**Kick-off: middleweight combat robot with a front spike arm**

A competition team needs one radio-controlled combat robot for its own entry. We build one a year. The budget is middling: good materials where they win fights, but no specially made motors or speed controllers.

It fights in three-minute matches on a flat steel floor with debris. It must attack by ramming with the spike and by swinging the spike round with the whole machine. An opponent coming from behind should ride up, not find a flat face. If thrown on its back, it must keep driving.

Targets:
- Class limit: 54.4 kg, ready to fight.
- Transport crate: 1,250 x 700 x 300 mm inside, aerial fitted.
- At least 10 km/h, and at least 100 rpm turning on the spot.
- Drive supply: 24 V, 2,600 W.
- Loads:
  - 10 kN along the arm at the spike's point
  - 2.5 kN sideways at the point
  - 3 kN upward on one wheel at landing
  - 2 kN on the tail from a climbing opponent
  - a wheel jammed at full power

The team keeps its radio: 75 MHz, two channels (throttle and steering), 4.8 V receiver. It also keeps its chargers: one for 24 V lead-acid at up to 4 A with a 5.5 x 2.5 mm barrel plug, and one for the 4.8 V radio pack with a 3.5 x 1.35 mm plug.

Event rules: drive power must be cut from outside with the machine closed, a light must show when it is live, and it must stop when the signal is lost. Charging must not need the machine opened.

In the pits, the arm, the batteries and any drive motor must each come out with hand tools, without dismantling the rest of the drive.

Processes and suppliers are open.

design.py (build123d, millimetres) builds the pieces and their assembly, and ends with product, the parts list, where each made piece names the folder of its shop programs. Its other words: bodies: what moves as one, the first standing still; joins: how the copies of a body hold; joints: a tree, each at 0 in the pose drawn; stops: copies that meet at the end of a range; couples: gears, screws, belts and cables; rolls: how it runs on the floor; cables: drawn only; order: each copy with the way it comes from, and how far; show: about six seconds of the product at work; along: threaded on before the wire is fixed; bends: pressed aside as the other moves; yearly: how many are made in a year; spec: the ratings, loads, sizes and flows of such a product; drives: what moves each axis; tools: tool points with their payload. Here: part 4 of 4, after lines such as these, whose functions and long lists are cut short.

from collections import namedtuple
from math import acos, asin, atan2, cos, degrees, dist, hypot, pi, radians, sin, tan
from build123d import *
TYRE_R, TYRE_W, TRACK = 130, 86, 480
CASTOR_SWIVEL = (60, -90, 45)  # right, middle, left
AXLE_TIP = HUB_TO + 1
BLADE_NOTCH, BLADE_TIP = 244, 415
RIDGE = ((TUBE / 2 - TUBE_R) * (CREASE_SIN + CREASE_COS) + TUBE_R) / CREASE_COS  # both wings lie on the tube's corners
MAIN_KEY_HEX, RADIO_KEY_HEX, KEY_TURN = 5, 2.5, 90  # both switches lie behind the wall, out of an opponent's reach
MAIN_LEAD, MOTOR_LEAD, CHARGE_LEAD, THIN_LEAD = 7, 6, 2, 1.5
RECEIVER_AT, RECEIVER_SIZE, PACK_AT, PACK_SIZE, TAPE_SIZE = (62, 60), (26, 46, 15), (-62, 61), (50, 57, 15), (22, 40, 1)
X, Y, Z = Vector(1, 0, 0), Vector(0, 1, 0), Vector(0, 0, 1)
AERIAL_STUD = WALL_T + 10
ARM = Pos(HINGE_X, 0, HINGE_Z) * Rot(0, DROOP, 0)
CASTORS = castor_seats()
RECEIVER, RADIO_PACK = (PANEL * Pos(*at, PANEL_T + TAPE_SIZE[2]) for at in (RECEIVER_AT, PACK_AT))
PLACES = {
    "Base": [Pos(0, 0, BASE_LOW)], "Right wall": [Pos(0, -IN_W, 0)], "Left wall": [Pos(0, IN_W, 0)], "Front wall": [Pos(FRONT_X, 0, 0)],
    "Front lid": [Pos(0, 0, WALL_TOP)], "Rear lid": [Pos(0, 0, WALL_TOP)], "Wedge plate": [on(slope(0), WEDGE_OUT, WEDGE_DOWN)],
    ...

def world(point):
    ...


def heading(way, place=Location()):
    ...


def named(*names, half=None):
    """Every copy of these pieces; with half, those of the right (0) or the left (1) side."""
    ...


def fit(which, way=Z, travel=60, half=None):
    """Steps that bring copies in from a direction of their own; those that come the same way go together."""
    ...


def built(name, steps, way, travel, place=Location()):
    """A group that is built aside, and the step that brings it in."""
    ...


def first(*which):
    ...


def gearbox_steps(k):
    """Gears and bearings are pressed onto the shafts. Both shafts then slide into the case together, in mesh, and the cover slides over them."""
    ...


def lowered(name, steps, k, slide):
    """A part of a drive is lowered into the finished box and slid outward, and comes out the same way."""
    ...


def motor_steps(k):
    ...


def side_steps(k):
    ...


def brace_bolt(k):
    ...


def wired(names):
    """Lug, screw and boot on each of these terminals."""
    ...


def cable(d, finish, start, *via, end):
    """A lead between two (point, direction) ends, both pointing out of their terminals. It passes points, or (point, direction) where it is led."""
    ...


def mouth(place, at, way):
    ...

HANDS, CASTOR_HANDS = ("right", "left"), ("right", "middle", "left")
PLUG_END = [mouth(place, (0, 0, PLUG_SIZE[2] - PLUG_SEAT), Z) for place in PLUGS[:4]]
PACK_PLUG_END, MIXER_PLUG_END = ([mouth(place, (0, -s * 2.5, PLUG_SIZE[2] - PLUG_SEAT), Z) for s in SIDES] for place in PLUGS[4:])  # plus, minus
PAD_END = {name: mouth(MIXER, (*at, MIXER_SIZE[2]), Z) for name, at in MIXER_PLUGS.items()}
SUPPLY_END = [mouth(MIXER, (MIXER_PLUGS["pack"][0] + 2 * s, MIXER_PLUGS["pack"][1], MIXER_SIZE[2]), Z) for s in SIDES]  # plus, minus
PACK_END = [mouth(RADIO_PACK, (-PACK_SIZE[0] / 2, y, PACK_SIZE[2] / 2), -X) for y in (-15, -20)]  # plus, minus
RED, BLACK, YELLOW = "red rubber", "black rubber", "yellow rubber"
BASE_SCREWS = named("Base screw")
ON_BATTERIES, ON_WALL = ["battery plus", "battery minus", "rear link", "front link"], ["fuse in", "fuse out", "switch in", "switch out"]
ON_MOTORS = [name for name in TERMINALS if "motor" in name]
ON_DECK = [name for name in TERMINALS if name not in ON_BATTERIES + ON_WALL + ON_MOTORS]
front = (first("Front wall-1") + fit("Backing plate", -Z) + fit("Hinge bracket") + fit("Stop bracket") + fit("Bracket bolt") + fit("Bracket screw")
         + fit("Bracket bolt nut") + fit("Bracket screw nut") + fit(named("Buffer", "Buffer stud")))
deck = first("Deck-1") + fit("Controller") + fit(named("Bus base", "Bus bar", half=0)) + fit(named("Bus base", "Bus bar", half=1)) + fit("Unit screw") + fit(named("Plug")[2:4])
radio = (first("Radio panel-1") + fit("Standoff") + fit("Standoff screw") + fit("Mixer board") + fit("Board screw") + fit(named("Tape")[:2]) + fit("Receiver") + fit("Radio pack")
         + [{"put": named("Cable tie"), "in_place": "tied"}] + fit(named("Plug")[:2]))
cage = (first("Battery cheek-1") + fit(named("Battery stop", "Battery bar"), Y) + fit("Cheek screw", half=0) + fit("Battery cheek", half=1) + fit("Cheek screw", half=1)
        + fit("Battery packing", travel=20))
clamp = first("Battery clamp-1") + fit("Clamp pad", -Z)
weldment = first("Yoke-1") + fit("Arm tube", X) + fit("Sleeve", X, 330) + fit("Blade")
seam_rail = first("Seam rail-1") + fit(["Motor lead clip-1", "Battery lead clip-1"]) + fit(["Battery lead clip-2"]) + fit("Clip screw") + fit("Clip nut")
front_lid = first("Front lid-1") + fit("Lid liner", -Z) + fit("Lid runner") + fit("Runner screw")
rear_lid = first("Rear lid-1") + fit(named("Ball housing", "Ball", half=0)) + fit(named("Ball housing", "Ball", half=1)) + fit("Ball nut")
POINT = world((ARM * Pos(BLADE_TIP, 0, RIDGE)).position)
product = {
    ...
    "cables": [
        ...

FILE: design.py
        *[cable(THIN_LEAD, YELLOW, plug, (plug[0] + pad[0]) / 2 - X * rise, end=pad) for plug, pad, rise in ((PLUG_END[0], PAD_END["throttle"], 16), (PLUG_END[1], PAD_END["steering"], 24))],
        cable(THIN_LEAD, YELLOW, PLUG_END[2], (-288, -22, 20), (-266, -13, 70), end=PAD_END["left"]),
        cable(THIN_LEAD, YELLOW, PLUG_END[3], (-345, -23, -20), (-310, -6, 30), (-268, 5, 74), end=PAD_END["right"]),
        *[cable(THIN_LEAD, finish, pack, (-230, 108, pack[0].Z - 10), (-237, 132, plug[0].Z + 4), end=plug) for finish, pack, plug in zip((RED, BLACK), PACK_END, PACK_PLUG_END)],
        *[cable(THIN_LEAD, finish, plug, (-253, 110, plug[0].Z + 3), (x, 56, 46), (x + 8, 28, pad[0].Z - 2), end=pad)
          for finish, plug, pad, x in zip((RED, BLACK), MIXER_PLUG_END, SUPPLY_END, (-250, -258))],
        cable(THIN_LEAD, BLACK, mouth(RECEIVER, (RECEIVER_SIZE[0] / 2, 0, RECEIVER_SIZE[2] / 2), X), (-224, -96, 72), (-208, -106, 84), (-150, -136, 92), (-56, -156, 81), (60, -154, 88),
              (104, -141, 88), (119, -144, 81), end=mouth(PLACES["Aerial"][0], (0, 0, -AERIAL_STUD), -Z)),
    ],
    "order": [
        *first("Base-1"), *fit("Base nut"), *fit("Base dowel"), *fit("Saddle", Y), *fit(BASE_SCREWS[-4:]),
        *fit("Mount"), *fit("Mount screw"), *built("deck", deck, Z, 80), *fit("Deck washer"), *fit("Deck screw"), *wired(ON_DECK),
        *built("right side", side_steps(0), Z, 260), *built("left side", side_steps(1), Z, 260), *built("front", front, Z, 260), *fit("Bulkhead", Y, 260),
        *fit(BASE_SCREWS[:-4]), *fit("Front screw"), *fit("Bulkhead screw"), *brace_bolt(1),
        *[{"put": [f"Castor {part}-{k + 1}" for part in ("plate", "fork", "wheel")], "from": heading(-Z, seat), "travel": 60} for k, seat in enumerate(CASTORS)],
        *[step for k, hand in enumerate(HANDS) for step in lowered(f"{hand} gearbox", gearbox_steps(k), k, 42 - AXLE_TIP)], *fit("Gearbox screw"),
        *built("cage", cage, Z, 220), *fit("Cage screw"), *fit("Tray pad", travel=220),
        *fit("Belly board", -Z), *fit("Belly washer"), *fit("Belly screw"), *fit("Skid", -Z), *fit("Skid screw"),
        *motor_steps(0), *motor_steps(1), *fit("Saddle cap", Y, 200), *fit("Saddle screw", travel=200), *wired(ON_MOTORS),
        {"group": "radio", "steps": radio}, {"put": ["@radio"], "path": [heading(-X * 10), heading(Z * 120)]}, *fit("Panel screw"), *fit(named("Plug")[4:]),
        *fit("Battery", travel=220, half=0), *fit("Battery", travel=220, half=1), *built("clamp", clamp, Z, 60), *fit("Clamp screw"), *wired(ON_BATTERIES),
        *fit("Wedge plate"), *fit("Wedge screw washer"), *fit("Wedge screw"),
        *built("seam rail", seam_rail, Z, 60), *fit("Rear rail"), *fit("Rail screw"),
        *fit("Hub key"), *fit("Hub", -Z), *[step for k in (0, 1) for step in fit(named("Rim", "Tyre", half=k), -Z, 120)], *fit("Rim bolt"), *fit("Hub cap"), *fit("Hub bolt"),
        *built("arm", [*weldment, *fit("Bush")], X, 80), *fit("Hinge pin", travel=180), *fit("Collar"), *fit("Keeper"),
        *built("rear lid", rear_lid, Z, 60), *built("front lid", front_lid, Z, 60), *fit("Lid screw"),
    ],
    "show": [
        {"move": {"radio switch": KEY_TURN}, "seconds": 0.3}, {"move": {"main switch": KEY_TURN}, "seconds": 0.3}, {"light": True, "seconds": 0.3},
        {"move": {"roll": -300, **{f"{hand} castor swivel": 180 - turn for hand, turn in zip(CASTOR_HANDS, CASTOR_SWIVEL)}}, "seconds": 1},
        {"move": {"roll": 700, **{f"{hand} castor swivel": -turn for hand, turn in zip(CASTOR_HANDS, CASTOR_SWIVEL)}}, "seconds": 1.2},
        {"move": {"roll": 760, "arm": 110}, "seconds": 0.6},
        {"move": {"roll": 500, "arm": 0}, "seconds": 0.8},
        {"move": {"roll": 0, **{f"{hand} castor swivel": 180 - turn for hand, turn in zip(CASTOR_HANDS, CASTOR_SWIVEL)}}, "seconds": 1.4},
    ],
    "spec": {"grams": 54100, "volts": 24, "watts": 2600, "run_hours": 0.05,
             # a ram from top speed, stopped in 30 mm; a blow at full spin, 200 J taken up in 80 mm by an opponent's armour and both robots' recoil; a landing on one wheel; a jammed wheel
             "loads": [{"on": "Blade-1", "newtons": 10000, "way": heading(-Vector(BLADE_TIP, 0, RIDGE).normalized(), ARM), "at": POINT},
                       {"on": "Blade-1", "newtons": 2500, "way": [0, 1, 0], "at": POINT},
                       {"on": "Hub-1", "newtons": 3000, "way": [0, 0, 1], "at": world((0, -TRACK / 2, 0))}, {"joint": "right wheel", "newton_metres": 167}]},
}
